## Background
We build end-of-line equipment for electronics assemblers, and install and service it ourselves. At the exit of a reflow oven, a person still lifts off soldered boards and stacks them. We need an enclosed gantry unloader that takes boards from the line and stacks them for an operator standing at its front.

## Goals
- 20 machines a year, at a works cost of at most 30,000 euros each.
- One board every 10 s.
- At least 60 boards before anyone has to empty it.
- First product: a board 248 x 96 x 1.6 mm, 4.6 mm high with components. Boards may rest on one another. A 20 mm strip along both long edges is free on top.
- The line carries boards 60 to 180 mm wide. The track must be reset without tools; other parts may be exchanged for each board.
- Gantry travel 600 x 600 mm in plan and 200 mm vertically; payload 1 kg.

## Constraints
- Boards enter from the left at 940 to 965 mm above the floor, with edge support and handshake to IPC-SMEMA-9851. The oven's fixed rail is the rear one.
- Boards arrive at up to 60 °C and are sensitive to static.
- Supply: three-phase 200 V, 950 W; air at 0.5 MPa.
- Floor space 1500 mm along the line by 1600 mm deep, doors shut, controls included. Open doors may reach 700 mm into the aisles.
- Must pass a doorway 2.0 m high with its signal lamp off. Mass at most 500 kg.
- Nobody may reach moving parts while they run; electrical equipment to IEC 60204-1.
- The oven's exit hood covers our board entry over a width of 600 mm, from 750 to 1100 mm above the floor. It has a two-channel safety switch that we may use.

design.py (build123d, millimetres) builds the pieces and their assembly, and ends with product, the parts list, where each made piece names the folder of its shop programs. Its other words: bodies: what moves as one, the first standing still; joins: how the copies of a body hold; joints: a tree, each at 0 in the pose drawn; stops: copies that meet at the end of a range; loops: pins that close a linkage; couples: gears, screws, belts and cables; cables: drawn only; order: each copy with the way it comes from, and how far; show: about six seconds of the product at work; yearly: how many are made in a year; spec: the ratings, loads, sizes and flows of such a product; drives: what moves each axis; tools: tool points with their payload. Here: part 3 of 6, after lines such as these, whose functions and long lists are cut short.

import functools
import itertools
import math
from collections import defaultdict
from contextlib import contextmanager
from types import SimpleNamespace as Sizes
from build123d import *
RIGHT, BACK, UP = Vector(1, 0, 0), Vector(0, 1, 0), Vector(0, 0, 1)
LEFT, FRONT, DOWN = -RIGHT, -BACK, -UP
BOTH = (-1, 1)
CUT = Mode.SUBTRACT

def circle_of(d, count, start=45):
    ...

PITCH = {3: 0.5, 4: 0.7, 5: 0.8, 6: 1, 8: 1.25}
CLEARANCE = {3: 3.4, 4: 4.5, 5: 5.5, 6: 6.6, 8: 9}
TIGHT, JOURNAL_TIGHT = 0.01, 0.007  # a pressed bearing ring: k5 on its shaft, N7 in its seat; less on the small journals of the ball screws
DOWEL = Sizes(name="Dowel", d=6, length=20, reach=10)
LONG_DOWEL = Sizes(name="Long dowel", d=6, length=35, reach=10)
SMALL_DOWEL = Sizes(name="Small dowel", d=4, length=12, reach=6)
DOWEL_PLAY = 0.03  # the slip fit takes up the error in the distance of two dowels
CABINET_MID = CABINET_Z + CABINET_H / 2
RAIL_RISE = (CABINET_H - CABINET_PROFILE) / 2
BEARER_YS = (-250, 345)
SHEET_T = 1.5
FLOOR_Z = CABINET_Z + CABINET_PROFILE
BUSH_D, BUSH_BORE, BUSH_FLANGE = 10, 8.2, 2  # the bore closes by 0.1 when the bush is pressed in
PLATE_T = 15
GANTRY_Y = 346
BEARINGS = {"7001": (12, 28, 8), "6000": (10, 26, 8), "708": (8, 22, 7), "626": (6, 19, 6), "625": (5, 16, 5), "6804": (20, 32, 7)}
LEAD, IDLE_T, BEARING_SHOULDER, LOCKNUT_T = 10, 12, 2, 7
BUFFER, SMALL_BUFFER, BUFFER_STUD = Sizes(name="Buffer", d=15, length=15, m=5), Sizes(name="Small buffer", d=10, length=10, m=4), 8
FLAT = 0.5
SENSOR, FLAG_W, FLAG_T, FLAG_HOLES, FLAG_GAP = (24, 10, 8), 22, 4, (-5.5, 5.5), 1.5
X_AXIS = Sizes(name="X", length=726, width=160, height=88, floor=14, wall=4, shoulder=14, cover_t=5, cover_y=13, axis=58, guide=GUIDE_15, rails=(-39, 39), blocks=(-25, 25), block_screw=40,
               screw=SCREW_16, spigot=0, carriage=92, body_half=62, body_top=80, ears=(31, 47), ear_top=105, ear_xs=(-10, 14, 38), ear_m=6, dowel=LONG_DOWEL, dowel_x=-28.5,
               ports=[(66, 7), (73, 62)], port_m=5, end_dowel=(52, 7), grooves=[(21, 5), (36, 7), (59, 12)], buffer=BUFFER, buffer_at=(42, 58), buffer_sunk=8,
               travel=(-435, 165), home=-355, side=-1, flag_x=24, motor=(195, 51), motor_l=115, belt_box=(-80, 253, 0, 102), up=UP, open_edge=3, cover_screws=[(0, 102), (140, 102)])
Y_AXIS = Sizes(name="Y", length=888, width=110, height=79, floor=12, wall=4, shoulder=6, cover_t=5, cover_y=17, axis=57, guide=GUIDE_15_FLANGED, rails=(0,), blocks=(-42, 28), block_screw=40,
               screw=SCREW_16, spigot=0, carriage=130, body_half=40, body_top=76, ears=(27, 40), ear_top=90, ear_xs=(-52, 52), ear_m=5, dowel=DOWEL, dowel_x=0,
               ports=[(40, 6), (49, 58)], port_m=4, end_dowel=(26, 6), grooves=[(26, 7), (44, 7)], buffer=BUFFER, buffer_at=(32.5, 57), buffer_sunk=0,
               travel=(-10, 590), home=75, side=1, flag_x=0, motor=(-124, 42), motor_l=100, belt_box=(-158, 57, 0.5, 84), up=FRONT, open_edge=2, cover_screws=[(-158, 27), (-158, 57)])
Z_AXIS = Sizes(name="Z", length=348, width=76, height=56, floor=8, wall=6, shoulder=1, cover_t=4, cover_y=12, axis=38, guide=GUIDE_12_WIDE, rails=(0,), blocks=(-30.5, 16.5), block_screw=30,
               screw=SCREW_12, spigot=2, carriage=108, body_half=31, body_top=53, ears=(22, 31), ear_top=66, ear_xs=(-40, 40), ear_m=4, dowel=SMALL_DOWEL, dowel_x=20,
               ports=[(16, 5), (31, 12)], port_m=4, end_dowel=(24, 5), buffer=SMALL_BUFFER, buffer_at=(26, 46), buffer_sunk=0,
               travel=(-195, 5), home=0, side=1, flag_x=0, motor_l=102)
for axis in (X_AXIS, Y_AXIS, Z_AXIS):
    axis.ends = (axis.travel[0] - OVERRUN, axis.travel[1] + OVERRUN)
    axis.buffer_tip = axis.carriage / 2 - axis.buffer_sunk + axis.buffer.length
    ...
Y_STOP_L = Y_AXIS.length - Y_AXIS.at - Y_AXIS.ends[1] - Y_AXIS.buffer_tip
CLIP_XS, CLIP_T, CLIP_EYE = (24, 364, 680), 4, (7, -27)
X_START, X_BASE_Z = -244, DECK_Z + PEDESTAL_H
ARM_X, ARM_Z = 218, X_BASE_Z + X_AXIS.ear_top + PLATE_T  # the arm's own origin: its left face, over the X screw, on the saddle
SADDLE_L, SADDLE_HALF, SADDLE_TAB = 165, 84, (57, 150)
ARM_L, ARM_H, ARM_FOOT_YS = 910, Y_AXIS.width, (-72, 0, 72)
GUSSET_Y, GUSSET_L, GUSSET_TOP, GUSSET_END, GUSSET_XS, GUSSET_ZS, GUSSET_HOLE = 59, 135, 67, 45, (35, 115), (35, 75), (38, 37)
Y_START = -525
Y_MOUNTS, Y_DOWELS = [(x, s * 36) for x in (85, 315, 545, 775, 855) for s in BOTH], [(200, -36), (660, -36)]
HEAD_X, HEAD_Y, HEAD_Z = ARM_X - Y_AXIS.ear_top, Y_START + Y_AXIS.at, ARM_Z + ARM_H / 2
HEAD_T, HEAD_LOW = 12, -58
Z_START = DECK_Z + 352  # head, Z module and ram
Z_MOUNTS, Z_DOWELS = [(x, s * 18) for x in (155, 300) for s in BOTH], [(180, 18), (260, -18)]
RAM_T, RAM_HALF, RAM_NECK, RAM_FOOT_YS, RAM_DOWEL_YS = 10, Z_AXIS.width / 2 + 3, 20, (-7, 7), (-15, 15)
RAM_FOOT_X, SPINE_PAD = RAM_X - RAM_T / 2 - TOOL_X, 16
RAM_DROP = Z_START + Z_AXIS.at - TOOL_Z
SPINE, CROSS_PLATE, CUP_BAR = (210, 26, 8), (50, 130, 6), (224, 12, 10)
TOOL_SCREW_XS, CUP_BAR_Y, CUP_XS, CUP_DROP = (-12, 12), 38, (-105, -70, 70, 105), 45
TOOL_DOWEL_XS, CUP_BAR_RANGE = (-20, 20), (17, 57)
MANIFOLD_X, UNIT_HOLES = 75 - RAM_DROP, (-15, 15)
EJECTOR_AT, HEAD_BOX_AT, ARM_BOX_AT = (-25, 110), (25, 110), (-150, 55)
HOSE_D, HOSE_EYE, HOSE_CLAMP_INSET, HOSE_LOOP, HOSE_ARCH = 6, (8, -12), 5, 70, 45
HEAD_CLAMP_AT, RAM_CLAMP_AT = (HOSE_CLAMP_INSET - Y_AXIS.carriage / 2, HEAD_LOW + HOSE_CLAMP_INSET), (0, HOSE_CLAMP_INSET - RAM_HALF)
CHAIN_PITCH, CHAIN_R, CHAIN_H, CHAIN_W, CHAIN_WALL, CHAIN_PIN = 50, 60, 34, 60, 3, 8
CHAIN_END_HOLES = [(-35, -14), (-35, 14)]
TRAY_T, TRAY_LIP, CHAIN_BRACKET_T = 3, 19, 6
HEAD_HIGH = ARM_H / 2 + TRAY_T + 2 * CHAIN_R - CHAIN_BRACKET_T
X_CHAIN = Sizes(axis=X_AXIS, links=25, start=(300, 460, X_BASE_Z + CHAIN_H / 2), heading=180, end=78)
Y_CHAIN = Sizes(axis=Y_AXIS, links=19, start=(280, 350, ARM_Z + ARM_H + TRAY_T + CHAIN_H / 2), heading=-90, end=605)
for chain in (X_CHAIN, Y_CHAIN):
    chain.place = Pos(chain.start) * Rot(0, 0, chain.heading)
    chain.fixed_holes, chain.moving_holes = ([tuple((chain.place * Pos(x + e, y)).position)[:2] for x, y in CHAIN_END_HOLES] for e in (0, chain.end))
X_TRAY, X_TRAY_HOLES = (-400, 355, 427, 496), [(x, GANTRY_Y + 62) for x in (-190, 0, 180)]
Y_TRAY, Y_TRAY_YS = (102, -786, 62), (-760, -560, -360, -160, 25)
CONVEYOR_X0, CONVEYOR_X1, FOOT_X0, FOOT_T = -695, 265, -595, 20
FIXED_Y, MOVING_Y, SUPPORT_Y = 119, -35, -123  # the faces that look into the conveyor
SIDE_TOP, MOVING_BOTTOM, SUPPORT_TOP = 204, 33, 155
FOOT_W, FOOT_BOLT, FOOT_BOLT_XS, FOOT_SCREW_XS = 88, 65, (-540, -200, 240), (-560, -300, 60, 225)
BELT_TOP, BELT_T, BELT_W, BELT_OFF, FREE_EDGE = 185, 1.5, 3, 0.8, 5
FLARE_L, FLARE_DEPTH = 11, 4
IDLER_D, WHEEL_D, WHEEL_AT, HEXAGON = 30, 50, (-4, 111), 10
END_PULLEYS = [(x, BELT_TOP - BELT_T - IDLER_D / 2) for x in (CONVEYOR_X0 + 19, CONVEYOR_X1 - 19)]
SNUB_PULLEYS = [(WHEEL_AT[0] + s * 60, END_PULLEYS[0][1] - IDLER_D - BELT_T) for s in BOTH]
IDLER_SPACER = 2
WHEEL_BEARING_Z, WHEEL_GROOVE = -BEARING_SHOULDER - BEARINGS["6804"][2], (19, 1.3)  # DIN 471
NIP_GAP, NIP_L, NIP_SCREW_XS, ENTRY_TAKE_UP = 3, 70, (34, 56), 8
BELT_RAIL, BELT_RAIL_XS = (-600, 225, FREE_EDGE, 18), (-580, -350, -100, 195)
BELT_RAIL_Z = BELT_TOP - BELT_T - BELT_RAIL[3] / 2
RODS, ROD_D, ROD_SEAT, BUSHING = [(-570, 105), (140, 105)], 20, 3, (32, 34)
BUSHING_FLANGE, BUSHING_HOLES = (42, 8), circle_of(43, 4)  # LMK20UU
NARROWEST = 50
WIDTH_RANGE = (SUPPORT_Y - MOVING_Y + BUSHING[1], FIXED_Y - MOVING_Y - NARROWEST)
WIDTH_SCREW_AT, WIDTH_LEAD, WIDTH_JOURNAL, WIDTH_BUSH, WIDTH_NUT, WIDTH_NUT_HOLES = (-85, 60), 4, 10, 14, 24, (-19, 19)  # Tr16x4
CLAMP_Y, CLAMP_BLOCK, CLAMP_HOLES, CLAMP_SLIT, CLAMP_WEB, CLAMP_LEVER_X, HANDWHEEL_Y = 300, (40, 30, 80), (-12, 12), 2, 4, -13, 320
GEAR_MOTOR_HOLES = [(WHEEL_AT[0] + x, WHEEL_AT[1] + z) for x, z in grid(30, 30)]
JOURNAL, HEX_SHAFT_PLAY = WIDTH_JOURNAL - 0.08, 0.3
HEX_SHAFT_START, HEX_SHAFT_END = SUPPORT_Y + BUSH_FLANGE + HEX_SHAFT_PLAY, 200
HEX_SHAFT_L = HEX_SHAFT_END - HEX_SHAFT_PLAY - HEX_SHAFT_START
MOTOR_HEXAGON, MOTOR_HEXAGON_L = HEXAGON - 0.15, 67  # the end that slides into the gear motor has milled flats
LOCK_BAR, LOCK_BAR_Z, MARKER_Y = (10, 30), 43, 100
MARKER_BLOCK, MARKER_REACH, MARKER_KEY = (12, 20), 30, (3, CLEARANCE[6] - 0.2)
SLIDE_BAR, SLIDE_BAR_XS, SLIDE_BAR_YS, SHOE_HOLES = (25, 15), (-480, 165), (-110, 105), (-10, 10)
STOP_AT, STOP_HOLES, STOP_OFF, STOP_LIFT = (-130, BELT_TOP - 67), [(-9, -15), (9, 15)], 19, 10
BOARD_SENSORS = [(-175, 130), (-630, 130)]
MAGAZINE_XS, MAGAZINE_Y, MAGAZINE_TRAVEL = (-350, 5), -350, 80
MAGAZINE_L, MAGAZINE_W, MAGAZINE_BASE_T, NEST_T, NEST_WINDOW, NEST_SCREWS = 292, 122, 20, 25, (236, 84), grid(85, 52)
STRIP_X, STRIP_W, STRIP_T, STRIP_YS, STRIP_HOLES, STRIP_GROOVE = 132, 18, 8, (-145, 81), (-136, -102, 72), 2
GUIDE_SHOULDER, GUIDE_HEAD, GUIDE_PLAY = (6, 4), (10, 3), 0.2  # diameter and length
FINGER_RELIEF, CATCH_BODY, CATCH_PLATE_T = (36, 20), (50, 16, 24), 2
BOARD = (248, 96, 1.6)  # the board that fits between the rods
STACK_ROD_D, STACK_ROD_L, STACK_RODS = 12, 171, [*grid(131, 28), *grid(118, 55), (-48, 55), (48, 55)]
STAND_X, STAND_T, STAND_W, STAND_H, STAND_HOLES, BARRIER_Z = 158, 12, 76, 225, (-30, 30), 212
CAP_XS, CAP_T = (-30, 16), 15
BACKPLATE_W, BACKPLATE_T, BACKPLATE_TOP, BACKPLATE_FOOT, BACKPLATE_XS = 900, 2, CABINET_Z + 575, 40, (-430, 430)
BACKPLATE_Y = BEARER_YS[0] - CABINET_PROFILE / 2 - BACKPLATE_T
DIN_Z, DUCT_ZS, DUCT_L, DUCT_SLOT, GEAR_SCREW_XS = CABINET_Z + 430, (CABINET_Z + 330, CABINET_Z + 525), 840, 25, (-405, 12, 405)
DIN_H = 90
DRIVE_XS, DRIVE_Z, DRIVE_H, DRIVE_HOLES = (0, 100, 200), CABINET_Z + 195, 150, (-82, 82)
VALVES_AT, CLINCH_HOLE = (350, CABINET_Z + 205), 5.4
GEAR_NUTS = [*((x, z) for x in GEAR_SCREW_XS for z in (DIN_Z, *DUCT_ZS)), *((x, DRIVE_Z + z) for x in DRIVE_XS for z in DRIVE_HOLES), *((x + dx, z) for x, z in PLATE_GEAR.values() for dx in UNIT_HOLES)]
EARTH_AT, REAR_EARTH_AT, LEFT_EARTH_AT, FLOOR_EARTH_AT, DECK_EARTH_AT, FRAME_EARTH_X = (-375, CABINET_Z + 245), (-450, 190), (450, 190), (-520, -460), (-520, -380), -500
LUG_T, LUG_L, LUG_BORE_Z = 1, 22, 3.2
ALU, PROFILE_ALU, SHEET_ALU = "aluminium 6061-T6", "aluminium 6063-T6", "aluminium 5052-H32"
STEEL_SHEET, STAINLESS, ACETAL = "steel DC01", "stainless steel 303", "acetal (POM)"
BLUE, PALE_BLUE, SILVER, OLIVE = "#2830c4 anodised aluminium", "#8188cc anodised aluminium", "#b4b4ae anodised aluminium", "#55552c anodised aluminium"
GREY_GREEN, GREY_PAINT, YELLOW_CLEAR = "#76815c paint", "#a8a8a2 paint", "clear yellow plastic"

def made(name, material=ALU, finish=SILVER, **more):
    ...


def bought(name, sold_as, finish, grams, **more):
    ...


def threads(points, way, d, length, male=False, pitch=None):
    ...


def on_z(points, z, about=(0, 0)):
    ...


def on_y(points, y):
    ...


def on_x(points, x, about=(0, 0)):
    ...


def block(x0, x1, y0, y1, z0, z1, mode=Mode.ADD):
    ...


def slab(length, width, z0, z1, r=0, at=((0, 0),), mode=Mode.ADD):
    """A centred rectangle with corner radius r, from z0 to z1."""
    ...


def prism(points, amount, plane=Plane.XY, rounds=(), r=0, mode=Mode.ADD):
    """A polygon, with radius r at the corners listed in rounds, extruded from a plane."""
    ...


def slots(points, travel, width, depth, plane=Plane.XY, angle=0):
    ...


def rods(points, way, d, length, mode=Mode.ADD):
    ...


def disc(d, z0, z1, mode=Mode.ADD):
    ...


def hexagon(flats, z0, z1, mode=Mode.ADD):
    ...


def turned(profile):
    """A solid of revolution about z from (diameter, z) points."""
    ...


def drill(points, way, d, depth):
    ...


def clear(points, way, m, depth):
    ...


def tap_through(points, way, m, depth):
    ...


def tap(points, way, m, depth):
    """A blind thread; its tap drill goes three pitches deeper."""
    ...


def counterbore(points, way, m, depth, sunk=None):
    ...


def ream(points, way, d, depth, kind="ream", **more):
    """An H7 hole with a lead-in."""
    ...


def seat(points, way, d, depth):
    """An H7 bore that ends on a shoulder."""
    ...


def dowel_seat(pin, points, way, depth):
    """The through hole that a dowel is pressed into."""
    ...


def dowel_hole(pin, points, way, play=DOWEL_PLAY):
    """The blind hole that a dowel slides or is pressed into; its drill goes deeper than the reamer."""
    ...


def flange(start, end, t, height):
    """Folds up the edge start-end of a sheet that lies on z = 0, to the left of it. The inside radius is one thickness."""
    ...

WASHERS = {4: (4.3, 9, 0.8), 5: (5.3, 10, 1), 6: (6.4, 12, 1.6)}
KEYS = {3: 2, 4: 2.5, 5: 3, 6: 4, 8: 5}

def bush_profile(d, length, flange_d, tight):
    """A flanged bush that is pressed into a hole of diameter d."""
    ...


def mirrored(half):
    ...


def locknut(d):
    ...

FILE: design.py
@bought("Locknut M8", "bearing locknut M8x1 with locking set screw", "blackened steel", 5, threads=threads([(0, 0, 0)], UP, 8, LOCKNUT_T, pitch=1))
def make_locknut_m8():
    with BuildPart() as nut:
        locknut(8)
    return nut.part


def buffer(b):
    with BuildPart() as pad:
        turned([(b.m, -BUFFER_STUD), (b.m, 0), (b.d, 0), (b.d, b.length - 1), (b.d - 2, b.length)])
    return pad.part


@bought("Buffer", "polyurethane buffer 15 x 15, 90 Shore A, with M5 stud", "black rubber", 6, threads=threads([(0, 0, 0)], DOWN, BUFFER.m, BUFFER_STUD, male=True))
def make_buffer():
    return buffer(BUFFER)


@bought("Small buffer", "polyurethane buffer 10 x 10, 90 Shore A, with M4 stud", "black rubber", 2, threads=threads([(0, 0, 0)], DOWN, SMALL_BUFFER.m, BUFFER_STUD, male=True))
def make_small_buffer():
    return buffer(SMALL_BUFFER)


def stud(m, length):
    """The profile of a threaded stud below z = 0, with its relief."""
    root, relief = round(m - 1.4 * PITCH[m], 1), 2
    return [(root, -length), (m, (m - root) / 2 - length), (m, -relief), (root, -relief), (root, 0)]


Y_STOP_ROD = [*stud(6, 12), (BUFFER.d, 0), (BUFFER.d, Y_STOP_L)]


@made("Y stop rod", STAINLESS, "stainless steel", threads=threads([(0, 0, -2)], DOWN, 6, 10, male=True))
def make_y_stop_rod():
    with BuildPart() as rod:
        turned(Y_STOP_ROD)
        drill([(BUFFER.d / 2, 0, 20)], LEFT, 4, BUFFER.d)
    return rod.part


@bought("Axis sensor", "inductive sensor 24 V, rectangular, range 4 mm", "#303034 plastic", 12)
def make_axis_sensor():
    with BuildPart() as sensor:
        slab(SENSOR[0], SENSOR[2], 0, SENSOR[1], 1)
        clear([(0, 0, 0)], UP, 3, SENSOR[1])
    return sensor.part


def screw_on_clip(eye, d):
    out, down = eye
    with BuildPart() as clip:
        block(-4, 4, down, 4, 0, CLIP_T)
        rods([(-4, down, out)], RIGHT, d + 5, 8)
        rods([(-4, down, out)], RIGHT, d, 8, CUT)
        clear([(0, 0, 0)], UP, 3, CLIP_T)
    return clip.part


@bought("Lead clip", "screw-on cable clip, 8 mm eye", "#303034 plastic", 2, material="PA6")
def make_lead_clip():
    return screw_on_clip(CLIP_EYE, 8)


@bought("Hose clamp", "screw-on P-clamp that grips a 6 mm tube", "#303034 plastic", 1, material="PA6")
def make_hose_clamp():
    return screw_on_clip(HOSE_EYE, HOSE_D)


# ---------------------------------------------------------------- arm, head and tool
# Two dowels square each joint from the X carriage to the tool's cross plate

SADDLE_HOLES, SADDLE_DOWELS = ([(X_START + X_AXIS.at - ARM_X + x, y) for x, y in holes] for holes in (X_AXIS.ear_holes, X_AXIS.ear_dowels))
SADDLE_UNDER_HOLES = [(PLATE_T / 2, y) for y in ARM_FOOT_YS] + [(PLATE_T + x, s * GUSSET_Y) for x in GUSSET_XS for s in BOTH]
ARM_MOUNTS, ARM_DOWELS = ([(Y_START - GANTRY_Y + x, ARM_H / 2 - y) for x, y in holes] for holes in (Y_MOUNTS, Y_DOWELS))
ARM_GUSSET_HOLES = [(s * GUSSET_Y, z) for s in BOTH for z in GUSSET_ZS]
HEAD_MOUNTS, HEAD_DOWELS = ([(y, Z_START - HEAD_Z + x) for x, y in holes] for holes in (Z_MOUNTS, Z_DOWELS))
HEAD_TOP_YS = (-5, 50)


@made("Saddle")
def make_saddle():
    tab_l, tab_y = SADDLE_TAB
    with BuildPart() as saddle:
        prism([(0, -SADDLE_HALF), (SADDLE_L, -SADDLE_HALF), (SADDLE_L, SADDLE_HALF), (tab_l, SADDLE_HALF), (tab_l, tab_y), (0, tab_y)], -PLATE_T, rounds=(3,), r=10)
        counterbore(on_z(SADDLE_HOLES, 0), DOWN, 6, PLATE_T)
        counterbore(on_z(SADDLE_UNDER_HOLES, -PLATE_T), UP, 6, PLATE_T)
        dowel_seat(LONG_DOWEL, on_z(SADDLE_DOWELS, -PLATE_T), UP, PLATE_T)
        tap_through(on_z(X_CHAIN.moving_holes, 0, (-ARM_X, -GANTRY_Y)), DOWN, 5, PLATE_T)
        tap([(X_START + X_AXIS.at + X_AXIS.flag_x - ARM_X + x, -SADDLE_HALF, -PLATE_T / 2) for x in FLAG_HOLES], BACK, 3, 8)
    return saddle.part


@made("Arm plate")
def make_arm_plate():
    with BuildPart() as arm:
        block(0, PLATE_T, SADDLE_HALF - ARM_L, SADDLE_HALF, 0, ARM_H)
        counterbore(on_x(ARM_MOUNTS, PLATE_T), LEFT, 6, PLATE_T)
        counterbore(on_x(ARM_GUSSET_HOLES, 0), RIGHT, 6, PLATE_T)
        tap_through(on_x([(y, 0) for y in UNIT_HOLES], PLATE_T, ARM_BOX_AT), LEFT, 4, PLATE_T)
        tap([(PLATE_T / 2, y, 0) for y in ARM_FOOT_YS], UP, 6, 14)
        dowel_hole(LONG_DOWEL, on_z(SADDLE_DOWELS, 0), UP)
        dowel_seat(DOWEL, on_x(ARM_DOWELS, 0), RIGHT, PLATE_T)
        tap([(PLATE_T / 2, y, ARM_H) for y in Y_TRAY_YS], DOWN, 5, 10)
    return arm.part


@made("Gusset")
def make_gusset():
    with BuildPart() as gusset:
        prism([(0, 0), (GUSSET_L, 0), (GUSSET_L, GUSSET_END), (GUSSET_TOP, ARM_H), (0, ARM_H)], PLATE_T, Plane.XZ.offset(-PLATE_T / 2))
        tap([(x, 0, 0) for x in GUSSET_XS], UP, 6, 14)
        tap([(0, 0, z) for z in GUSSET_ZS], RIGHT, 6, 14)
        drill(on_y([GUSSET_HOLE], PLATE_T / 2), FRONT, 5, PLATE_T)
    return gusset.part


@made("Head plate")
def make_head_plate():
    """Between the Y carriage (x = 0) and the base of the Z module."""
    with BuildPart() as plate:
        block(-HEAD_T, 0, -Y_AXIS.carriage / 2, Y_AXIS.carriage / 2, HEAD_LOW, HEAD_HIGH)
        counterbore(on_x(Y_AXIS.ear_holes, -HEAD_T), RIGHT, 5, HEAD_T)
        counterbore(on_x(HEAD_MOUNTS, 0), LEFT, 4, HEAD_T, 7)
        dowel_seat(DOWEL, on_x(Y_AXIS.ear_dowels + HEAD_DOWELS, 0), LEFT, HEAD_T)
        for at in (EJECTOR_AT, HEAD_BOX_AT):
            tap_through(on_x([(0, z) for z in UNIT_HOLES], 0, at), LEFT, 4, HEAD_T)
        tap_through(on_x([HEAD_CLAMP_AT], -HEAD_T), RIGHT, 3, HEAD_T)
        tap([(-HEAD_T / 2, y, HEAD_LOW) for y in FLAG_HOLES], UP, 3, 8)
        tap([(-HEAD_T / 2, y, HEAD_HIGH) for y in HEAD_TOP_YS], DOWN, 5, 12)
    return plate.part


@made("Ram")
def make_ram():
    """In the axes of the Z carriage: x is up."""
    end = Z_AXIS.carriage / 2
    side = [(-RAM_DROP, -RAM_NECK), (-end - 40, -RAM_NECK), (-end, -RAM_HALF), (end, -RAM_HALF)]
    with BuildPart() as ram:
        prism([*side, *((x, -y) for x, y in reversed(side))], RAM_T, rounds=(1, 6), r=20)
        counterbore(on_z(Z_AXIS.ear_holes, RAM_T), DOWN, 4, RAM_T)
        tap_through([(MANIFOLD_X + x, 0, RAM_T) for x in UNIT_HOLES], DOWN, 4, RAM_T)
        tap_through(on_z([RAM_CLAMP_AT], RAM_T), DOWN, 3, RAM_T)
        tap([(-RAM_DROP, y, RAM_T / 2) for y in RAM_FOOT_YS], RIGHT, 5, 14)
        dowel_seat(SMALL_DOWEL, on_z(Z_AXIS.ear_dowels, RAM_T), DOWN, RAM_T)
        dowel_hole(SMALL_DOWEL, [(-RAM_DROP, y, RAM_T / 2) for y in RAM_DOWEL_YS], RIGHT)
        tap([(x, RAM_HALF, RAM_T / 2) for x in FLAG_HOLES], FRONT, 3, 8)
    return ram.part

@made("Tool spine", finish=PALE_BLUE)
def make_tool_spine():
    length, width, t = SPINE
    near, far, flare = RAM_FOOT_X - SPINE_PAD / 2, RAM_FOOT_X + SPINE_PAD / 2, RAM_NECK - width / 2
    side = [(near - 2 * flare, -width / 2), (near - flare, -width / 2), (near, -RAM_NECK), (far, -RAM_NECK), (far + flare, -width / 2), (far + 2 * flare, -width / 2)]
    with BuildPart() as spine:
        slab(length, width, -t, 0, 3)
        prism([*side, *((x, -y) for x, y in reversed(side))], -t, rounds=(1, 2, 3, 4, 7, 8, 9, 10), r=8)  # the pad under the ram
        slots([(-78, 0), (78, 0)], 36, 8, -t)
        clear([(RAM_FOOT_X, y, 0) for y in RAM_FOOT_YS], DOWN, 5, t)
        dowel_seat(SMALL_DOWEL, [(RAM_FOOT_X, y, 0) for y in RAM_DOWEL_YS] + [(x, 0, 0) for x in TOOL_DOWEL_XS], DOWN, t)
        tap_through([(x, 0, 0) for x in TOOL_SCREW_XS], DOWN, 4, t)
    return spine.part


@made("Tool cross plate", finish="#dcdcd4 anodised aluminium")
def make_tool_cross_plate():
    width, length, t = CROSS_PLATE
    with BuildPart() as plate:
        slab(width, length, -t, 0, 3)
        slots([(x, s * sum(CUP_BAR_RANGE) / 2) for x in TOOL_SCREW_XS for s in BOTH], CUP_BAR_RANGE[1] - CUP_BAR_RANGE[0], CLEARANCE[4], -t, angle=90)
        ream([(x, 0, 0) for x in TOOL_DOWEL_XS], DOWN, SMALL_DOWEL.d + DOWEL_PLAY, t)
        clear([(x, 0, 0) for x in TOOL_SCREW_XS], DOWN, 4, t)
    return plate.part


@made("Cup bar", finish=BLUE)
def make_cup_bar():
    length, width, t = CUP_BAR
    with BuildPart() as bar:
        slab(length, width, -t, 0)
        tap_through([(x, 0, 0) for x in CUP_XS], DOWN, 6, t)
        tap_through([(x, 0, 0) for x in TOOL_SCREW_XS], DOWN, 4, t)
    return bar.part


@bought("Suction cup", "ESD silicone suction cup 15 mm on a sprung M6 stem, with a check valve that shuts when it is uncovered", "#2a2f9c plastic", 12, threads=threads([(0, 0, 0)], UP, 6, 10, male=True))
def make_suction_cup():
    with BuildPart() as cup:
        turned([(15, -CUP_DROP), (5, 5 - CUP_DROP), (8, 7 - CUP_DROP), (8, 14 - CUP_DROP), (4, 14 - CUP_DROP), (4, -22), (8, -22), (8, -4), (6, -4), (6, 10), (3.5, 10), (3.5, 16)])
        hexagon(9, -4, 0)
        disc(2, -CUP_DROP, 16, CUT)
    return cup.part


def screwed_unit(length, width, height):
    """The case of a small unit that two M4 screws hold by 10 mm of its thickness."""
    slab(length, width, 0, height, 2)
    counterbore([(x, 0, height) for x in UNIT_HOLES], DOWN, 4, height, height - 10)


@bought("Vacuum manifold", "vacuum manifold, one 6 mm and eight 4 mm push-in ports", "aluminium", 45)
def make_vacuum_manifold():
    with BuildPart() as manifold:
        screwed_unit(50, 20, 16)
        rods([(x, -15, 8) for x in (-15, -5, 5, 15)], BACK, 8, 5)
        rods([(x, 15, 8) for x in (-15, -5, 5, 15)], FRONT, 8, 5)
    return manifold.part


@bought("Ejector", "vacuum ejector -84 kPa with 24 V valves and vacuum switch", "#6a5a78 plastic", 110)
def make_ejector():
    with BuildPart() as ejector:
        screwed_unit(70, 20, 36)
    return ejector.part


@bought("Sensor box", "M8 sensor junction box, 24 V", "#303034 plastic", 60)
def make_sensor_box():
    with BuildPart() as box:
        screwed_unit(60, 26, 20)
    return box.part


CHAIN = "cable chain 28 x 47, radius 60"


def link_cheeks(half):
    """Both cheeks of a link, half from its middle outside, with their two cross bars."""
    for y in (-half, half - CHAIN_WALL):
        with BuildSketch(Plane.XZ.offset(y)) as cheek:
            SlotCenterPoint((CHAIN_PITCH / 2, 0), (0, 0), CHAIN_H)
        extrude(cheek.sketch, CHAIN_WALL)
    for s in BOTH:
        block(CHAIN_PITCH / 2 - 7, CHAIN_PITCH / 2 + 7, -half, half, s * CHAIN_H / 2, s * (CHAIN_H / 2 - CHAIN_WALL))


@bought("Outer link", CHAIN, "#5a5a40 plastic", 20, material="PA6-GF30")
def make_outer_link():
    with BuildPart() as link:
        link_cheeks(CHAIN_W / 2)
        rods([(x, -CHAIN_W / 2, 0) for x in (0, CHAIN_PITCH)], BACK, CHAIN_PIN + 0.3, CHAIN_W, CUT)
    return link.part


@bought("Inner link", CHAIN, "#5a5a40 plastic", 20, material="PA6-GF30")
def make_inner_link():
    with BuildPart() as link:
        link_cheeks(CHAIN_W / 2 - CHAIN_WALL - 0.2)
        for s in BOTH:
            rods([(x, s * CHAIN_W / 2, 0) for x in (0, CHAIN_PITCH)], FRONT * s, CHAIN_PIN, CHAIN_WALL + 1)
    return link.part


@bought("Chain end", CHAIN, "#5a5a40 plastic", 22, material="PA6-GF30")
def make_chain_end():
    r = CHAIN_H / 2
    with BuildPart() as end:
        rods([(0, -CHAIN_W / 2, 0)], BACK, CHAIN_H, CHAIN_W)
        block(-CHAIN_PITCH, 0, -CHAIN_W / 2, CHAIN_W / 2, -r, r)
        slab(2 * CHAIN_PITCH, CHAIN_W - 2 * CHAIN_WALL, CHAIN_WALL - r, r, mode=CUT)
        slab(CHAIN_H + 6, CHAIN_W - 2 * CHAIN_WALL, -r, r, mode=CUT)
        rods([(0, -CHAIN_W / 2, 0)], BACK, CHAIN_PIN + 0.3, CHAIN_W, CUT)
        clear(on_z(CHAIN_END_HOLES, -r), UP, 5, CHAIN_WALL)
    return end.part


@bought("Cable clamp", CHAIN, "black plastic", 6, material="PA6-GF30")
def make_cable_clamp():
    inner = CHAIN_W / 2 - CHAIN_WALL  # the strain relief in the mouth of a chain end
    with BuildPart() as clamp:
        block(-CHAIN_PITCH, 8 - CHAIN_PITCH, -inner, inner, CHAIN_WALL - CHAIN_H / 2, 8)
        block(-CHAIN_PITCH, 8 - CHAIN_PITCH, 4 - inner, inner - 4, -3, 3, CUT)
    return clamp.part


@made("X chain tray", "mild steel S235", GREY_PAINT)
def make_x_chain_tray():
    x0, x1, y0, y1 = X_TRAY
    (tab0, tab_y), (tab1, _) = X_TRAY_HOLES[0], X_TRAY_HOLES[-1]
    with BuildPart() as tray:
        block(x0, x1, y0, y1 - 2 * TRAY_T, 0, TRAY_T)
        block(tab0 - 20, tab1 + 20, tab_y - 12, y0, 0, TRAY_T)
        flange((x1, y1), (x0, y1), TRAY_T, TRAY_LIP)
        clear(on_z(X_TRAY_HOLES + X_CHAIN.fixed_holes, 0), UP, 5, TRAY_T)
    return tray.part


@made("Y chain tray", SHEET_ALU)
def make_y_chain_tray():
    width, y0, y1 = Y_TRAY
    with BuildPart() as tray:
        block(0, width - 2 * TRAY_T, y0, y1, 0, TRAY_T)
        flange((width, y0), (width, y1), TRAY_T, TRAY_LIP)
        clear([(PLATE_T / 2, y, 0) for y in Y_TRAY_YS] + on_z(Y_CHAIN.fixed_holes, 0, (-ARM_X, -GANTRY_Y)), UP, 5, TRAY_T)
    return tray.part


@made("Chain bracket", SHEET_ALU)
def make_chain_bracket():
    """Reaches from the top of the head plate back to the moving end of the Y chain."""
    x, y = Y_CHAIN.start[0] - HEAD_X, Y_CHAIN.start[1] - Y_CHAIN.end - HEAD_Y
    side, edge = CHAIN_W / 2, 0.5 - HEAD_T
    with BuildPart() as bracket:
        prism([(edge, -18), (30, -18), (x - side, y + 10), (x + side, y + 10), (x + side, y + CHAIN_PITCH), (x - side - 30, y + CHAIN_PITCH), (edge, 65)], CHAIN_BRACKET_T, rounds=range(7), r=4)
        clear([(-HEAD_T / 2, y, 0) for y in HEAD_TOP_YS] + on_z(Y_CHAIN.moving_holes, 0, (-HEAD_X, -HEAD_Y)), UP, 5, CHAIN_BRACKET_T)
    return bracket.part


# ---------------------------------------------------------------- conveyor
# Each upright plate has its inner face on y = 0; side is +1 where its thickness lies to the rear.


def upright(side, bottom, top):
    block(CONVEYOR_X0, CONVEYOR_X1, 0, side * PLATE_T, bottom, top)
    tap([(CONVEYOR_X1, side * PLATE_T / 2, LOCK_BAR_Z)], LEFT, 6, 14)


def standing_holes(side):
    """What the two fixed plates share: foot screws, guide rod seats and the width screw's bush."""
    tap([(x, side * PLATE_T / 2, FOOT_T) for x in FOOT_SCREW_XS], UP, 6, 14)
    clear(on_y(RODS, 0), BACK * side, 8, PLATE_T)
    seat(on_y(RODS, 0), BACK * side, ROD_D, ROD_SEAT)
    ream(on_y([WIDTH_SCREW_AT], 0), BACK * side, WIDTH_BUSH, PLATE_T)


def belt_holes(side):
    """What the two belt sides share; the entry is flared, and its pulley sits in a slot that tensions the belt."""
    outside = BEARINGS["6804"][1]
    prism([(CONVEYOR_X0, 0), (CONVEYOR_X0 + FLARE_L, 0), (CONVEYOR_X0, side * FLARE_DEPTH)], SIDE_TOP, mode=CUT)
    slots(END_PULLEYS[:1], ENTRY_TAKE_UP, CLEARANCE[5], -side * PLATE_T, Plane.XZ)
    tap_through(on_y(END_PULLEYS[1:] + SNUB_PULLEYS, 0), BACK * side, 5, PLATE_T)
    tap_through([(x, 0, BELT_RAIL_Z) for x in BELT_RAIL_XS], BACK * side, 4, PLATE_T)
    tap_through([(END_PULLEYS[0][0] + x, 0, END_PULLEYS[0][1]) for x in NIP_SCREW_XS], BACK * side, 4, PLATE_T)
    drill(on_y([WHEEL_AT], 0), BACK * side, outside - 5, PLATE_T)
    seat(on_y([WHEEL_AT], side * PLATE_T), FRONT * side, outside - TIGHT, PLATE_T - BEARING_SHOULDER)


@made("Fixed side", finish=OLIVE)
def make_fixed_side():
    with BuildPart() as plate:
        upright(1, FOOT_T, SIDE_TOP)
        standing_holes(1)
        belt_holes(1)
        tap_through(on_y(GEAR_MOTOR_HOLES, 0), BACK, 5, PLATE_T)
        tap_through(on_y([(STOP_AT[0] + x, STOP_AT[1] + z) for x, z in STOP_HOLES] + BOARD_SENSORS, 0), BACK, 4, PLATE_T)
    return plate.part


@made("Moving side", finish=OLIVE)
def make_moving_side():
    with BuildPart() as plate:
        upright(-1, MOVING_BOTTOM, SIDE_TOP)
        belt_holes(-1)
        ream(on_y(RODS, 0), FRONT, BUSHING[0], PLATE_T)
        tap_through([(x + dx, 0, z + dz) for x, z in RODS for dx, dz in BUSHING_HOLES], FRONT, 5, PLATE_T)
        ream(on_y([WIDTH_SCREW_AT], -PLATE_T), BACK, WIDTH_NUT, PLATE_T)
        tap_through([(WIDTH_SCREW_AT[0] + x, 0, WIDTH_SCREW_AT[1]) for x in WIDTH_NUT_HOLES], FRONT, 5, PLATE_T)
        tap([(x + dx, -PLATE_T / 2, MOVING_BOTTOM) for x in SLIDE_BAR_XS for dx in SHOE_HOLES], UP, 4, 10)
    return plate.part


@made("Support side", finish=OLIVE)
def make_support_side():
    with BuildPart() as plate:
        upright(-1, FOOT_T, SUPPORT_TOP)
        standing_holes(-1)
        ream(on_y([WHEEL_AT], 0), FRONT, WIDTH_BUSH, PLATE_T)
    return plate.part


def conveyor_foot(side):
    block(FOOT_X0, CONVEYOR_X1, 0, side * FOOT_W, 0, FOOT_T)
    counterbore([(x, side * FOOT_BOLT, FOOT_T) for x in FOOT_BOLT_XS], DOWN, 6, FOOT_T)
    counterbore([(x, side * PLATE_T / 2, 0) for x in FOOT_SCREW_XS], UP, 6, FOOT_T)


@made("Rear foot", finish=OLIVE)
def make_rear_foot():
    with BuildPart() as foot:
        conveyor_foot(1)
    return foot.part


@made("Front foot", finish=OLIVE)
def make_front_foot():
    with BuildPart() as foot:
        conveyor_foot(-1)
    return foot.part


ROD_L, SLEEVE_L = FIXED_Y - SUPPORT_Y + 2 * ROD_SEAT, NARROWEST - BUSHING_FLANGE[1]
GUIDE_ROD = [(ROD_D - 1, 0), (ROD_D, 0.5), (ROD_D, ROD_L - 0.5), (ROD_D - 1, ROD_L)]


@made("Guide rod", "hardened shaft steel", "steel")
def make_guide_rod():
    with BuildPart() as rod:
        turned(GUIDE_ROD)
        tap([(0, 0, 0)], UP, 8, 16)
        tap([(0, 0, ROD_L)], DOWN, 8, 16)
    return rod.part


@bought("Ball bushing", "flanged linear ball bushing LMK20UU", "steel", 180)
def make_ball_bushing():
    (d, length), (square, t) = BUSHING, BUSHING_FLANGE
    with BuildPart() as bushing:
        turned([(d - 0.02, 0), (d - 0.02, length - 0.6), (d - 1.2, length)])
        slab(square, square, -t, 0, 3)
        disc(ROD_D + 0.06, -t, length, CUT)
        counterbore(on_z(BUSHING_HOLES, -t), UP, 5, t, 5.4)
    return bushing.part


STOP_SLEEVE = [(25, 0), (26, 0.5), (26, SLEEVE_L - 0.5), (25, SLEEVE_L)]
FLANGED_BUSH = bush_profile(WIDTH_BUSH, PLATE_T - 1, 20, 0.05)
IDLER = [(IDLER_D, 0.5), (IDLER_D, FREE_EDGE - 1), (IDLER_D + 2, FREE_EDGE - 0.8), (IDLER_D + 2, FREE_EDGE), (21, FREE_EDGE), (21, 7.5)]
IDLER_SLEEVE = [(8, 0), (8, IDLER_SPACER)]
DRIVE_WHEEL = [(19.2, -13), (20 + TIGHT, -12.5), (20 + TIGHT, -BEARING_SHOULDER), (23, -BEARING_SHOULDER), (23, 0.5), (WHEEL_D, 0.5), (WHEEL_D, FREE_EDGE - 1), (WHEEL_D + 4, FREE_EDGE), (WHEEL_D + 4, 11), (24, 11), (24, 16), (23, 16.5)]
STOP_TIP = [(12, 0), (12, 29), (10, 30)]


@made("Stop sleeve", ACETAL, "#c8c8b8 plastic")
def make_stop_sleeve():
    """A spacer, captive on its guide rod, that keeps the two belts apart at the narrowest width."""
    with BuildPart() as sleeve:
        turned(STOP_SLEEVE)
        ream([(0, 0, SLEEVE_L)], DOWN, ROD_D + 0.2, SLEEVE_L)
    return sleeve.part


@made("Flanged bush", "phosphor bronze", "bronze")
def make_flanged_bush():
    with BuildPart() as bush:
        turned(FLANGED_BUSH)
        ream([(0, 0, BUSH_FLANGE)], DOWN, WIDTH_JOURNAL, BUSH_FLANGE - FLANGED_BUSH[0][1])
    return bush.part


@made("Idler")
def make_idler():
    top = IDLER[-1][1]
    with BuildPart() as pulley:
        turned(IDLER)
        drill([(0, 0, top)], DOWN, 13, top - IDLER[0][1])
        seat([(0, 0, top)], DOWN, BEARINGS["625"][1] - TIGHT, top - IDLER_SPACER)
    return pulley.part


@made("Idler sleeve", STAINLESS, "stainless steel")
def make_idler_sleeve():
    with BuildPart() as sleeve:
        turned(IDLER_SLEEVE)
        drill([(0, 0, IDLER_SPACER)], DOWN, 5.2, IDLER_SPACER)
    return sleeve.part


@made("Drive wheel")
def make_drive_wheel():
    with BuildPart() as wheel:
        turned(DRIVE_WHEEL)
        disc(WHEEL_D, WHEEL_BEARING_Z - WHEEL_GROOVE[1], WHEEL_BEARING_Z, CUT)
        disc(WHEEL_GROOVE[0], WHEEL_BEARING_Z - WHEEL_GROOVE[1], WHEEL_BEARING_Z)
        drill([(0, 0, DRIVE_WHEEL[-1][1])], DOWN, HEXAGON, DRIVE_WHEEL[-1][1] - DRIVE_WHEEL[0][1])
        hexagon(HEXAGON + 0.1, DRIVE_WHEEL[0][1], DRIVE_WHEEL[-1][1], CUT)
    return wheel.part


HEX_JOURNAL = [(JOURNAL - 1, -16), (JOURNAL, -15.5), (JOURNAL, 0)]


@made("Hexagon shaft", STAINLESS, "stainless steel")
def make_hexagon_shaft():
    """Floats between its bush and the gear motor, and draws out to the rear for a change of belts."""
    with BuildPart() as shaft:
        hexagon(HEXAGON, 0, HEX_SHAFT_L - MOTOR_HEXAGON_L)
        hexagon(MOTOR_HEXAGON, HEX_SHAFT_L - MOTOR_HEXAGON_L, HEX_SHAFT_L)
        turned(HEX_JOURNAL)
    return shaft.part


def belt_line(off):
    """The closed line round the pulleys, off from the belt's inner face. A negative radius is a pulley on its back."""
    wheels = [(END_PULLEYS[0], IDLER_D / 2 + off), (SNUB_PULLEYS[0], off - IDLER_D / 2 - BELT_T), (WHEEL_AT, WHEEL_D / 2 + off),
              (SNUB_PULLEYS[1], off - IDLER_D / 2 - BELT_T), (END_PULLEYS[1], IDLER_D / 2 + off)]
    runs = []
    for (a, ra), (b, rb) in zip(wheels, wheels[1:] + wheels[:1]):
        angle = math.atan2(b[1] - a[1], b[0] - a[0]) - math.acos((ra - rb) / math.dist(a, b))
        out = Vector(math.cos(angle), math.sin(angle))
        runs.append((Vector(a) + out * ra, Vector(b) + out * rb))
    with BuildLine() as line:
        for (start, end), (onward, _) in zip(runs, runs[1:] + runs[:1]):
            Line(start, end)
            TangentArc(end, onward, tangent=end - start)
    return line.edges()


@bought("Conveyor belt", "endless antistatic flat belt 3 x 1.5", "#b0b060 rubber", 11, material="TPU")
def make_conveyor_belt():
    outside, inside = belt_line(BELT_T), belt_line(0)
    with BuildPart() as belt:
        with BuildSketch(Plane.XZ):
            make_face(outside)
            make_face(inside, mode=CUT)
        extrude(amount=BELT_W / 2, both=True)
    return belt.part


@made("Belt rail", ACETAL, "#8a8a70 plastic")
def make_belt_rail():
    x0, x1, width, height = BELT_RAIL
    with BuildPart() as rail:
        block(x0, x1, -width / 2, width / 2, -height / 2, height / 2)
        clear([(x, -width / 2, 0) for x in BELT_RAIL_XS], BACK, 4, width)
    return rail.part


@made("Nip guard", ACETAL, "#8a8a70 plastic")
def make_nip_guard():
    """Fills the room between the belt's runs behind the entry pulley, and is set with it."""
    t, half = BELT_RAIL[2], IDLER_D / 2 - 1
    with BuildPart() as guard:
        block(half, NIP_L, -half, half, 0, t)
        disc(IDLER_D + 2 * NIP_GAP, 0, t, CUT)
        slots([(x, 0) for x in NIP_SCREW_XS], ENTRY_TAKE_UP, CLEARANCE[4], t)
    return guard.part


GEAR_MOTOR = "right-angle worm gear motor 200 V 40 W, 30:1, hollow hexagon shaft"


@bought("Gear motor", GEAR_MOTOR, "#a8a8a0 paint", 3400)
def make_gear_motor():
    with BuildPart() as motor:
        block(-40, 40, 0, 80, -70, 40)
        rods([(40, 41, -34)], RIGHT, 70, 170)
        rods([(210, 41, -34)], RIGHT, 50, 12)
        rods([(0, 0, 0)], BACK, 22.1, 72, CUT)
        counterbore([(x - WHEEL_AT[0], 80, z - WHEEL_AT[1]) for x, z in GEAR_MOTOR_HOLES], FRONT, 5, 80, 70)
    return motor.part


@bought("Gear motor shaft", GEAR_MOTOR, "steel", 160)
def make_gear_motor_shaft():
    with BuildPart() as shaft:
        disc(22, 0.5, 71.9)
        hexagon(HEXAGON + 0.04, 0, HEX_SHAFT_END - FIXED_Y - PLATE_T, CUT)
    return shaft.part


WIDTH_SCREW = "trapezoidal lead screw Tr16x4 with flange nut"


@bought("Width screw", WIDTH_SCREW, "steel", 480)
def make_width_screw():
    """Along z, in the conveyor's y."""
    journal, end = JOURNAL, HANDWHEEL_Y + 22
    front, rear = SUPPORT_Y + BUSH_FLANGE + 0.2, FIXED_Y - BUSH_FLANGE - 0.2
    with BuildPart() as screw:
        turned([(journal, SUPPORT_Y - PLATE_T), (journal, front), (16, front), (16, rear), (journal, rear), (journal, end)])
        block(WIDTH_JOURNAL / 2 - FLAT, 8, -8, 8, HANDWHEEL_Y, end, CUT)
    return screw.part


@bought("Width nut", WIDTH_SCREW, "brass", 95)
def make_width_nut():
    with BuildPart() as nut:
        slab(50, 28, 0, 6, 8)
        disc(WIDTH_NUT - 0.05, -PLATE_T, 0)
        disc(16.1, -PLATE_T, 6, CUT)
        clear([(x, 0, 0) for x in WIDTH_NUT_HOLES], UP, 5, 6)
    return nut.part


@made("Clamp block")
def make_clamp_block():
    """Carries the width screw behind the conveyor; the lever draws its slit shut."""
    width, depth, height = CLAMP_BLOCK
    z, slit = WIDTH_SCREW_AT[1], CLAMP_SLIT
    with BuildPart() as clamp:
        slab(width, depth, 0, height)
        ream([(0, -depth / 2, z)], BACK, WIDTH_JOURNAL, depth)
        block(-width / 2, width / 2 - CLAMP_WEB, -depth / 2, depth / 2, z - slit / 2, z + slit / 2, CUT)
        clear([(CLAMP_LEVER_X, 0, height)], DOWN, 5, height - z - slit / 2)
        tap([(CLAMP_LEVER_X, 0, z - slit / 2)], DOWN, 5, 13)
        tap([(x, 0, 0) for x in CLAMP_HOLES], UP, 5, 12)
    return clamp.part


@bought("Clamp lever", "adjustable clamp lever M5x32", "#d06a14 plastic", 35, threads=threads([(0, 0, 0)], DOWN, 5, 32, male=True))
def make_clamp_lever():
    with BuildPart() as lever:
        turned([(5, -32), (5, 0), (13, 0), (15, 8), (15, 22), (11, 25)])
        prism([(0, 10), (0, 23), (-62, 45), (-66, 37)], 12, Plane.XZ.offset(-6), rounds=(2, 3), r=3)
    return lever.part


@bought("Handwheel", "disc handwheel 90 mm with handle, bore 10", "#505050 plastic", 160, threads=threads([(5, 0, 6)], RIGHT, 4, 8))
def make_handwheel():
    with BuildPart() as wheel:
        turned([(26, 0), (26, 13), (84, 16), (90, 19), (90, 27), (84, 30)])
        disc(70, 24, 30, CUT)
        disc(WIDTH_JOURNAL, 0, 30, CUT)
        rods([(0, 0, 6)], RIGHT, 4, 14, CUT)
        rods([(0, 26, 24)], UP, 16, 42)
    return wheel.part


@made("Lock bar", finish=BLUE)
def make_lock_bar():
    (t, height), widest = LOCK_BAR, MOVING_Y - PLATE_T / 2 + WIDTH_RANGE[0]
    with BuildPart() as bar:
        block(0, t, SUPPORT_Y - PLATE_T, FIXED_Y + PLATE_T, -height / 2, height / 2)
        slots([((widest + MARKER_Y) / 2, 0)], MARKER_Y - widest + 2, CLEARANCE[6], t, Plane.YZ)
        clear([(t, y, 0) for y in (SUPPORT_Y - PLATE_T / 2, FIXED_Y + PLATE_T / 2)], LEFT, 6, t)
    return bar.part


@bought("Lock knob", "knurled clamp screw M6x20, 36 mm head", "stainless steel", 60, threads=threads([(0, 0, 0)], DOWN, 6, 20, male=True))
def make_lock_knob():
    with BuildPart() as knob:
        turned([(6, -20), (6, 0), (16, 0), (16, 4), (36, 4), (36, 12), (33, 14)])
        rods(on_z(circle_of(38, 12), 4), UP, 5, 10, CUT)
    return knob.part


@bought("Marker knob", "knurled clamp screw M6x20, 28 mm head", "#45474a plastic", 13, threads=threads([(0, 0, 0)], DOWN, 6, 20, male=True))
def make_marker_knob():
    with BuildPart() as knob:
        turned([(6, -20), (6, 0), (14, 0), (14, 3), (28, 3), (28, 10), (25, 12)])
        rods(on_z(circle_of(30, 10), 3), UP, 5, 9, CUT)
    return knob.part


@made("Marker block")
def make_marker_block():
    """Keyed in the lock bar's slot and clamped anywhere along it, it stops the moving side at a width that is to be found again."""
    (t, height), (key_t, key_h) = MARKER_BLOCK, MARKER_KEY
    with BuildPart() as marker:
        block(-t, 0, -MARKER_REACH, height / 2, -height / 2, height / 2)
        block(0, key_t, -MARKER_REACH, -6, -key_h / 2, key_h / 2)
        tap_through([(0, 0, 0)], LEFT, 6, t)
    return marker.part


@made("Slide bar", "stainless steel 304", "stainless steel")
def make_slide_bar():
    width, height = SLIDE_BAR
    with BuildPart() as bar:
        block(-width / 2, width / 2, SUPPORT_Y + 1, FIXED_Y - 1, 0, height)
        counterbore([(0, y, height) for y in SLIDE_BAR_YS], DOWN, 5, height)
    return bar.part


@made("Slide shoe", ACETAL, "#404040 plastic")
def make_slide_shoe():
    height = MOVING_BOTTOM - SLIDE_BAR[1] - 0.4  # the rods carry the side; the shoe only takes a heavy push from above
    with BuildPart() as shoe:
        slab(36, 24, -height, 0, 3)
        counterbore([(x, 0, -height) for x in SHOE_HOLES], UP, 4, height, height - 12)
    return shoe.part


STOP_CYLINDER = "compact air cylinder, bore 12, stroke 10"


@bought("Stop cylinder", STOP_CYLINDER, "aluminium", 85)
def make_stop_cylinder():
    with BuildPart() as cylinder:
        block(-14, 14, -30, 0, -25, 25)
        rods([(0, -STOP_OFF, -10)], UP, 12.1, 6 + STOP_LIFT, CUT)
        rods([(0, -STOP_OFF, 0)], UP, 6.1, 25, CUT)
        clear(on_y(STOP_HOLES, 0), FRONT, 4, 30)
    return cylinder.part


@bought("Stop piston", STOP_CYLINDER, "stainless steel", 15, threads=threads([(0, 0, 31)], UP, 5, 10, male=True))
def make_stop_piston():
    with BuildPart() as piston:
        turned([(12, -10), (12, -4), (6, -4), (6, 31), (5, 31), (5, 41)])
    return piston.part


@made("Stop tip", ACETAL + ", static-dissipative", "black plastic")
def make_stop_tip():
    with BuildPart() as tip:
        turned(STOP_TIP)
        tap([(0, 0, 0)], UP, 5, 12)
    return tip.part


@bought("Board sensor", "diffuse photoelectric sensor 24 V", "#303034 plastic", 20)
def make_board_sensor():
    with BuildPart() as sensor:
        block(-6, 6, -30, 0, -15, 15)
        rods([(0, -21, 15)], UP, 8, 2)
        clear([(0, 0, 0)], FRONT, 4, 30)
    return sensor.part


# ---------------------------------------------------------------- magazines


@made("Slotted strip", ACETAL, "#b4b4ae plastic")
def make_slotted_strip():
    """The slot ends the magazine's travel; the head of its guide screw runs in the wider groove under it, and keeps it from tipping."""
    with BuildPart() as strip:
        block(-STRIP_W / 2, STRIP_W / 2, *STRIP_YS, 0, STRIP_T)
        slots([(0, -MAGAZINE_TRAVEL / 2)], MAGAZINE_TRAVEL - 0.4, GUIDE_SHOULDER[0] + 0.5, STRIP_T, angle=90)
        slots([(0, -MAGAZINE_TRAVEL / 2)], MAGAZINE_TRAVEL + 2, GUIDE_HEAD[0] + 1, STRIP_T - GUIDE_SHOULDER[1] + GUIDE_PLAY, angle=90)
        counterbore([(0, y, STRIP_T) for y in STRIP_HOLES], DOWN, 4, STRIP_T, 4.5)
    return strip.part


@made("Magazine base", finish="#8c8c6c anodised aluminium")
def make_magazine_base():
    with BuildPart() as base:
        slab(MAGAZINE_L, MAGAZINE_W, 0, MAGAZINE_BASE_T, 2)
        slab(STRIP_W + GUIDE_PLAY, MAGAZINE_W, 0, STRIP_GROOVE, at=[(-STRIP_X, 0), (STRIP_X, 0)], mode=CUT)
        tap_through(on_z(NEST_SCREWS, 0), UP, 5, MAGAZINE_BASE_T)
        tap([(s * STRIP_X, 0, STRIP_GROOVE) for s in BOTH], UP, 5, 11)
        tap([(0, MAGAZINE_W / 2, MAGAZINE_BASE_T / 2)], FRONT, 4, 10)
    return base.part


@made("Magazine nest", finish="#8c8c6c anodised aluminium", threads=threads(on_z(STACK_RODS, 0), DOWN, 6, 14))
def make_magazine_nest():
    """A relief in each end wall lets two fingers under the stack; the nest is changed by four screws from above"""
    with BuildPart() as nest:
        slab(MAGAZINE_L, MAGAZINE_W, -NEST_T, 0, 2)
        slab(*NEST_WINDOW, -NEST_T, 0, 10, mode=CUT)
        slab(MAGAZINE_L, FINGER_RELIEF[0], -FINGER_RELIEF[1], 0, mode=CUT)
        tap(on_z(STACK_RODS, 0), DOWN, 6, 14)
        counterbore(on_z(NEST_SCREWS, 0), DOWN, 5, NEST_T)
    return nest.part


STACK_ROD = [*stud(6, 12), (STACK_ROD_D, 0), (STACK_ROD_D, STACK_ROD_L - 12), (5, STACK_ROD_L)]


@made("Stack rod", "aluminium 7075-T6", threads=threads([(0, 0, -2)], DOWN, 6, 10, male=True))
def make_stack_rod():
    with BuildPart() as rod:
        turned(STACK_ROD)
        drill([(STACK_ROD_D / 2, 0, 15)], LEFT, 3, STACK_ROD_D)  # for a tommy bar
    return rod.part


@bought("Guide screw", "low-head shoulder screw 6 x 4, M5", "stainless steel", 4, threads=threads([(0, 0, 0)], DOWN, 5, 9, male=True))
def make_guide_screw():
    (d, length), (head, t) = GUIDE_SHOULDER, GUIDE_HEAD
    with BuildPart() as screw:
        turned([(4, -9), (5, -8.5), (5, 0), (d, 0), (d, length), (head, length), (head, length + t)])
        hexagon(KEYS[5], length + t - 2, length + t, CUT)
    return screw.part


@bought("Magazine catch", "magnetic catch 15 N with reed contact, 24 V", "black plastic", 30)
def make_magazine_catch():
    with BuildPart() as catch:
        screwed_unit(*CATCH_BODY)
    return catch.part


@bought("Catch plate", "steel strike disc 16 x 2 with M4 stud", "zinc steel", 4, threads=threads([(0, 0, 0)], DOWN, 4, 8, male=True))
def make_catch_plate():
    with BuildPart() as plate:
        turned([(3.2, -8), (4, -7.6), (4, 0), (16, 0), (16, CATCH_PLATE_T)])
        hexagon(KEYS[4], 0.4, CATCH_PLATE_T, CUT)
    return plate.part


@made("Stand", finish=OLIVE)
def make_stand():
    window = STAND_W / 2 - 15
    with BuildPart() as stand:
        block(-STAND_T / 2, STAND_T / 2, -STAND_W / 2, STAND_W / 2, 0, STAND_H)
        prism(mirrored([(window, 15), (window, STAND_H - 25)]), STAND_T, Plane.YZ.offset(-STAND_T / 2), rounds=range(4), r=7, mode=CUT)
        tap_through([(STAND_T / 2, 0, BARRIER_Z)], LEFT, 6, STAND_T)
        tap([(0, y, 0) for y in STAND_HOLES], UP, 5, 12)
        tap([(0, y, STAND_H) for y in STAND_HOLES], DOWN, 4, 12)
    return stand.part


@made("Stand cap", ACETAL, "#2fae98 plastic")
def make_stand_cap():
    inner, outer = CAP_XS
    side, notch = STAND_W / 2, 16
    with BuildPart() as cap:
        prism([(inner, -side), (outer, -side), (outer, side), (inner, side), (inner, notch), (-10, notch), (-10, -notch), (inner, -notch)], CAP_T, rounds=(1, 2, 5, 6), r=8)
        counterbore([(0, y, CAP_T) for y in STAND_HOLES], DOWN, 4, CAP_T)
    return cap.part


@bought("Light barrier", "through-beam sensor head M6, 24 V", "stainless steel", 3, threads=threads([(0, 0, 0)], DOWN, 6, STAND_T, male=True))
def make_light_barrier():
    with BuildPart() as head:
        disc(6, -STAND_T, 0)
        hexagon(9, 0, 2)
    return head.part


@bought("Board", "soldered circuit board, the workpiece", "#6c7448 plastic", 85, prop=True)
def make_board():
    length, width, t = BOARD
    with BuildPart() as board:
        slab(length, width, 0, t, 2)
        slab(44, 22, t, t + 3, at=[(20, 0)])
        slab(12, 12, t, t + 2, at=[(x, y) for x in (-100, -75, -50, -25, 65, 95) for y in (-20, 0, 20)])
    return board.part


# ---------------------------------------------------------------- control gear and air


@made("Backplate", "galvanised steel DX51D", "galvanised steel")
def make_backplate():
    """Its y runs down, and its foot points to the rear."""
    side, foot = BACKPLATE_W / 2, -FLOOR_Z - SHEET_T
    with BuildPart() as plate:
        block(-side, side, -BACKPLATE_TOP, foot - 2 * BACKPLATE_T, 0, BACKPLATE_T)
        flange((side, foot), (-side, foot), BACKPLATE_T, BACKPLATE_FOOT)
        clear([(x, -CABINET_MID - RAIL_RISE, 0) for x in BACKPLATE_XS], UP, 5, BACKPLATE_T)
        clear([(x, foot, BEARER_YS[0] - BACKPLATE_Y) for x in BACKPLATE_XS], FRONT, 5, BACKPLATE_T)
        clear([(EARTH_AT[0], -EARTH_AT[1], 0)], UP, 6, BACKPLATE_T)
        drill([(x, -z, 0) for x, z in GEAR_NUTS], UP, CLINCH_HOLE, BACKPLATE_T)
    return plate.part


@bought("Earth stud", "brass earth stud M6x16", "brass", 6, threads=threads([(0, 0, 0)], UP, 6, 16, male=True))
def make_earth_stud():
    with BuildPart() as earth:
        hexagon(10, -4, 0)
        disc(6, 0, 16)
    return earth.part

def lock_washer(m):
    bore, outside, _ = WASHERS[m]
    with BuildPart() as washer:
        disc(outside - 1, 0, LUG_T)
        disc(bore, 0, LUG_T, CUT)
        rods(on_z(circle_of(outside - 1, 12), 0), UP, 1.2, LUG_T, CUT)
    return washer.part


def ring_lug(m):
    with BuildPart() as lug:
        disc(2 * m, 0, LUG_T)
        block(-2.5, 2.5, 0, LUG_L, 0, LUG_T)
        rods([(0, LUG_L, 3)], FRONT, 5.5, 10)
        rods([(0, LUG_L, LUG_BORE_Z)], FRONT, 4, 8, CUT)
        disc(WASHERS[m][0], 0, LUG_T, CUT)
    return lug.part


@bought("Lock washer M4", "serrated lock washer for M4", "zinc steel", 0.2)
def make_lock_washer_m4():
    return lock_washer(4)


@bought("Lock washer M6", "serrated lock washer for M6", "zinc steel", 0.4)
def make_lock_washer_m6():
    return lock_washer(6)


@bought("Earth lug M4", "ring cable lug M4 for 4 mm2", "copper", 1.6)
def make_earth_lug_m4():
    return ring_lug(4)


@bought("Earth lug M6", "ring cable lug M6 for 4 mm2", "copper", 2)
def make_earth_lug_m6():
    return ring_lug(6)


@bought("Mounting rail", "top-hat rail 35 x 7.5, EN 60715", "zinc steel", 280)
def make_mounting_rail():
    with BuildPart() as rail:
        prism(mirrored([(13.5, 0), (13.5, 6.5), (17.5, 6.5), (17.5, 7.5), (12.5, 7.5), (12.5, 1)]), DUCT_L, Plane.YZ.offset(-DUCT_L / 2))
        clear([(x, 0, 0) for x in GEAR_SCREW_XS], UP, 4, 1)
    return rail.part


@bought("Wiring duct", "slotted wiring duct 40 x 60", "grey plastic", 260, material="PVC")
def make_wiring_duct():
    with BuildPart() as duct:
        slab(DUCT_L, 40, 0, 60)
        slab(DUCT_L, 36, 2, 60, mode=CUT)
        slab(12, 40, 10, 60, at=[(x, 0) for x in range(-400, 401, DUCT_SLOT)], mode=CUT)
        clear([(x, 0, 0) for x in GEAR_SCREW_XS], UP, 4, 2)
    return duct.part


def rail_unit(width, depth):
    """A case that clips on the top-hat rail, with a row of terminals above and below its face."""
    with BuildPart() as case:
        slab(width, DIN_H, 7.5, depth - 15)
        slab(width, 45, depth - 15, depth)
        for s in BOTH:
            prism([(s * 17.5, 7.5), (s * 17.5, 6.5), (s * 16.9, 6.5), (s * 17.5, 4), (s * 18.7, 4), (s * 18.7, 7.5)], width, Plane.YZ.offset(-width / 2))
        count = int(width // 15)
        slab(6, 6, depth - 19, depth - 15, at=[(15 * (k - (count - 1) / 2), s * 35) for k in range(count) for s in BOTH], mode=CUT)
    return case.part


@bought("Leakage breaker", "earth leakage breaker, three poles, 20 A 30 mA", "#d8d8d4 plastic", 420)
def make_leakage_breaker():
    return rail_unit(72, 75)


@bought("Control breaker", "circuit breaker, two poles, 5 A", "#d8d8d4 plastic", 220)
def make_control_breaker():
    return rail_unit(36, 75)


@bought("Drive breaker", "circuit breaker, three poles, 10 A", "#d8d8d4 plastic", 330)
def make_drive_breaker():
    return rail_unit(54, 75)


@bought("Conveyor breaker", "circuit breaker, two poles, 1 A", "#d8d8d4 plastic", 220)
def make_conveyor_breaker():
    return rail_unit(36, 75)


@bought("Noise filter", "mains noise filter 250 V 6 A", "#b0b0b4 plastic", 250)
def make_noise_filter():
    return rail_unit(45, 70)


@bought("Drive filter", "three-phase mains filter for servo drives, 250 V 10 A, low leakage", "#b0b0b4 plastic", 600)
def make_drive_filter():
    with BuildPart() as case:
        screwed_unit(80, DIN_H, 60)
    return case.part


@bought("Contactor", "contactor, three poles, 18 A, 24 V coil, with two mirror contacts", "#3c3c40 plastic", 380)
def make_contactor():
    return rail_unit(45, 90)


@bought("Power supply", "power supply 200 V to 24 V 7.5 A", "#b0b0b4 plastic", 900)
def make_power_supply():
    return rail_unit(63, 115)


@bought("Safety relay", "safety relay 24 V, two channels, monitored reset, instant and 0.1 s delayed outputs", "#d8b818 plastic", 190)
def make_safety_relay():
    return rail_unit(23, 110)


@bought("Brake relay", "relay, 24 V coil, two force-guided contacts 6 A, with surge absorber", "#3c3c40 plastic", 70)
def make_brake_relay():
    return rail_unit(16, 75)


@bought("PLC", "PLC 24 V, 40 inputs, 24 outputs, three pulse axes", "#3c3c40 plastic", 850)
def make_plc():
    return rail_unit(180, 85)


@bought("Speed controller", "motor speed controller 200 V 40 W", "#d8d8d4 plastic", 260)
def make_speed_controller():
    return rail_unit(45, 95)


@bought("Terminal row", "terminal blocks 4 mm2 for 0 V and earth, and with 2 A fuses for 24 V", "#8c8c90 plastic", 240)
def make_terminal_row():
    return rail_unit(90, 70)


@bought("Servo drive", "servo drive 200 V, up to 400 W, with safe torque off", "#2c2c30 plastic", 900)
def make_servo_drive():
    with BuildPart() as drive:
        slab(50, DRIVE_H + 28, 0, 4, 2)
        slab(50, DRIVE_H, 4, 130)
        for z in range(70, 121, 10):
            block(15, 25, -DRIVE_H / 2, DRIVE_H / 2, z, z + 5, CUT)
        slab(14, 36, 130, 142, at=[(-8, y) for y in (-48, 0, 48)])
        clear([(0, y, 0) for y in DRIVE_HOLES], UP, 4, 4)
    return drive.part


@bought("Valve block", "5/2 solenoid valve 24 V on a manifold with pressure switch", "aluminium", 320)
def make_valve_block():
    with BuildPart() as valves:
        screwed_unit(60, DIN_H, 45)
    return valves.part
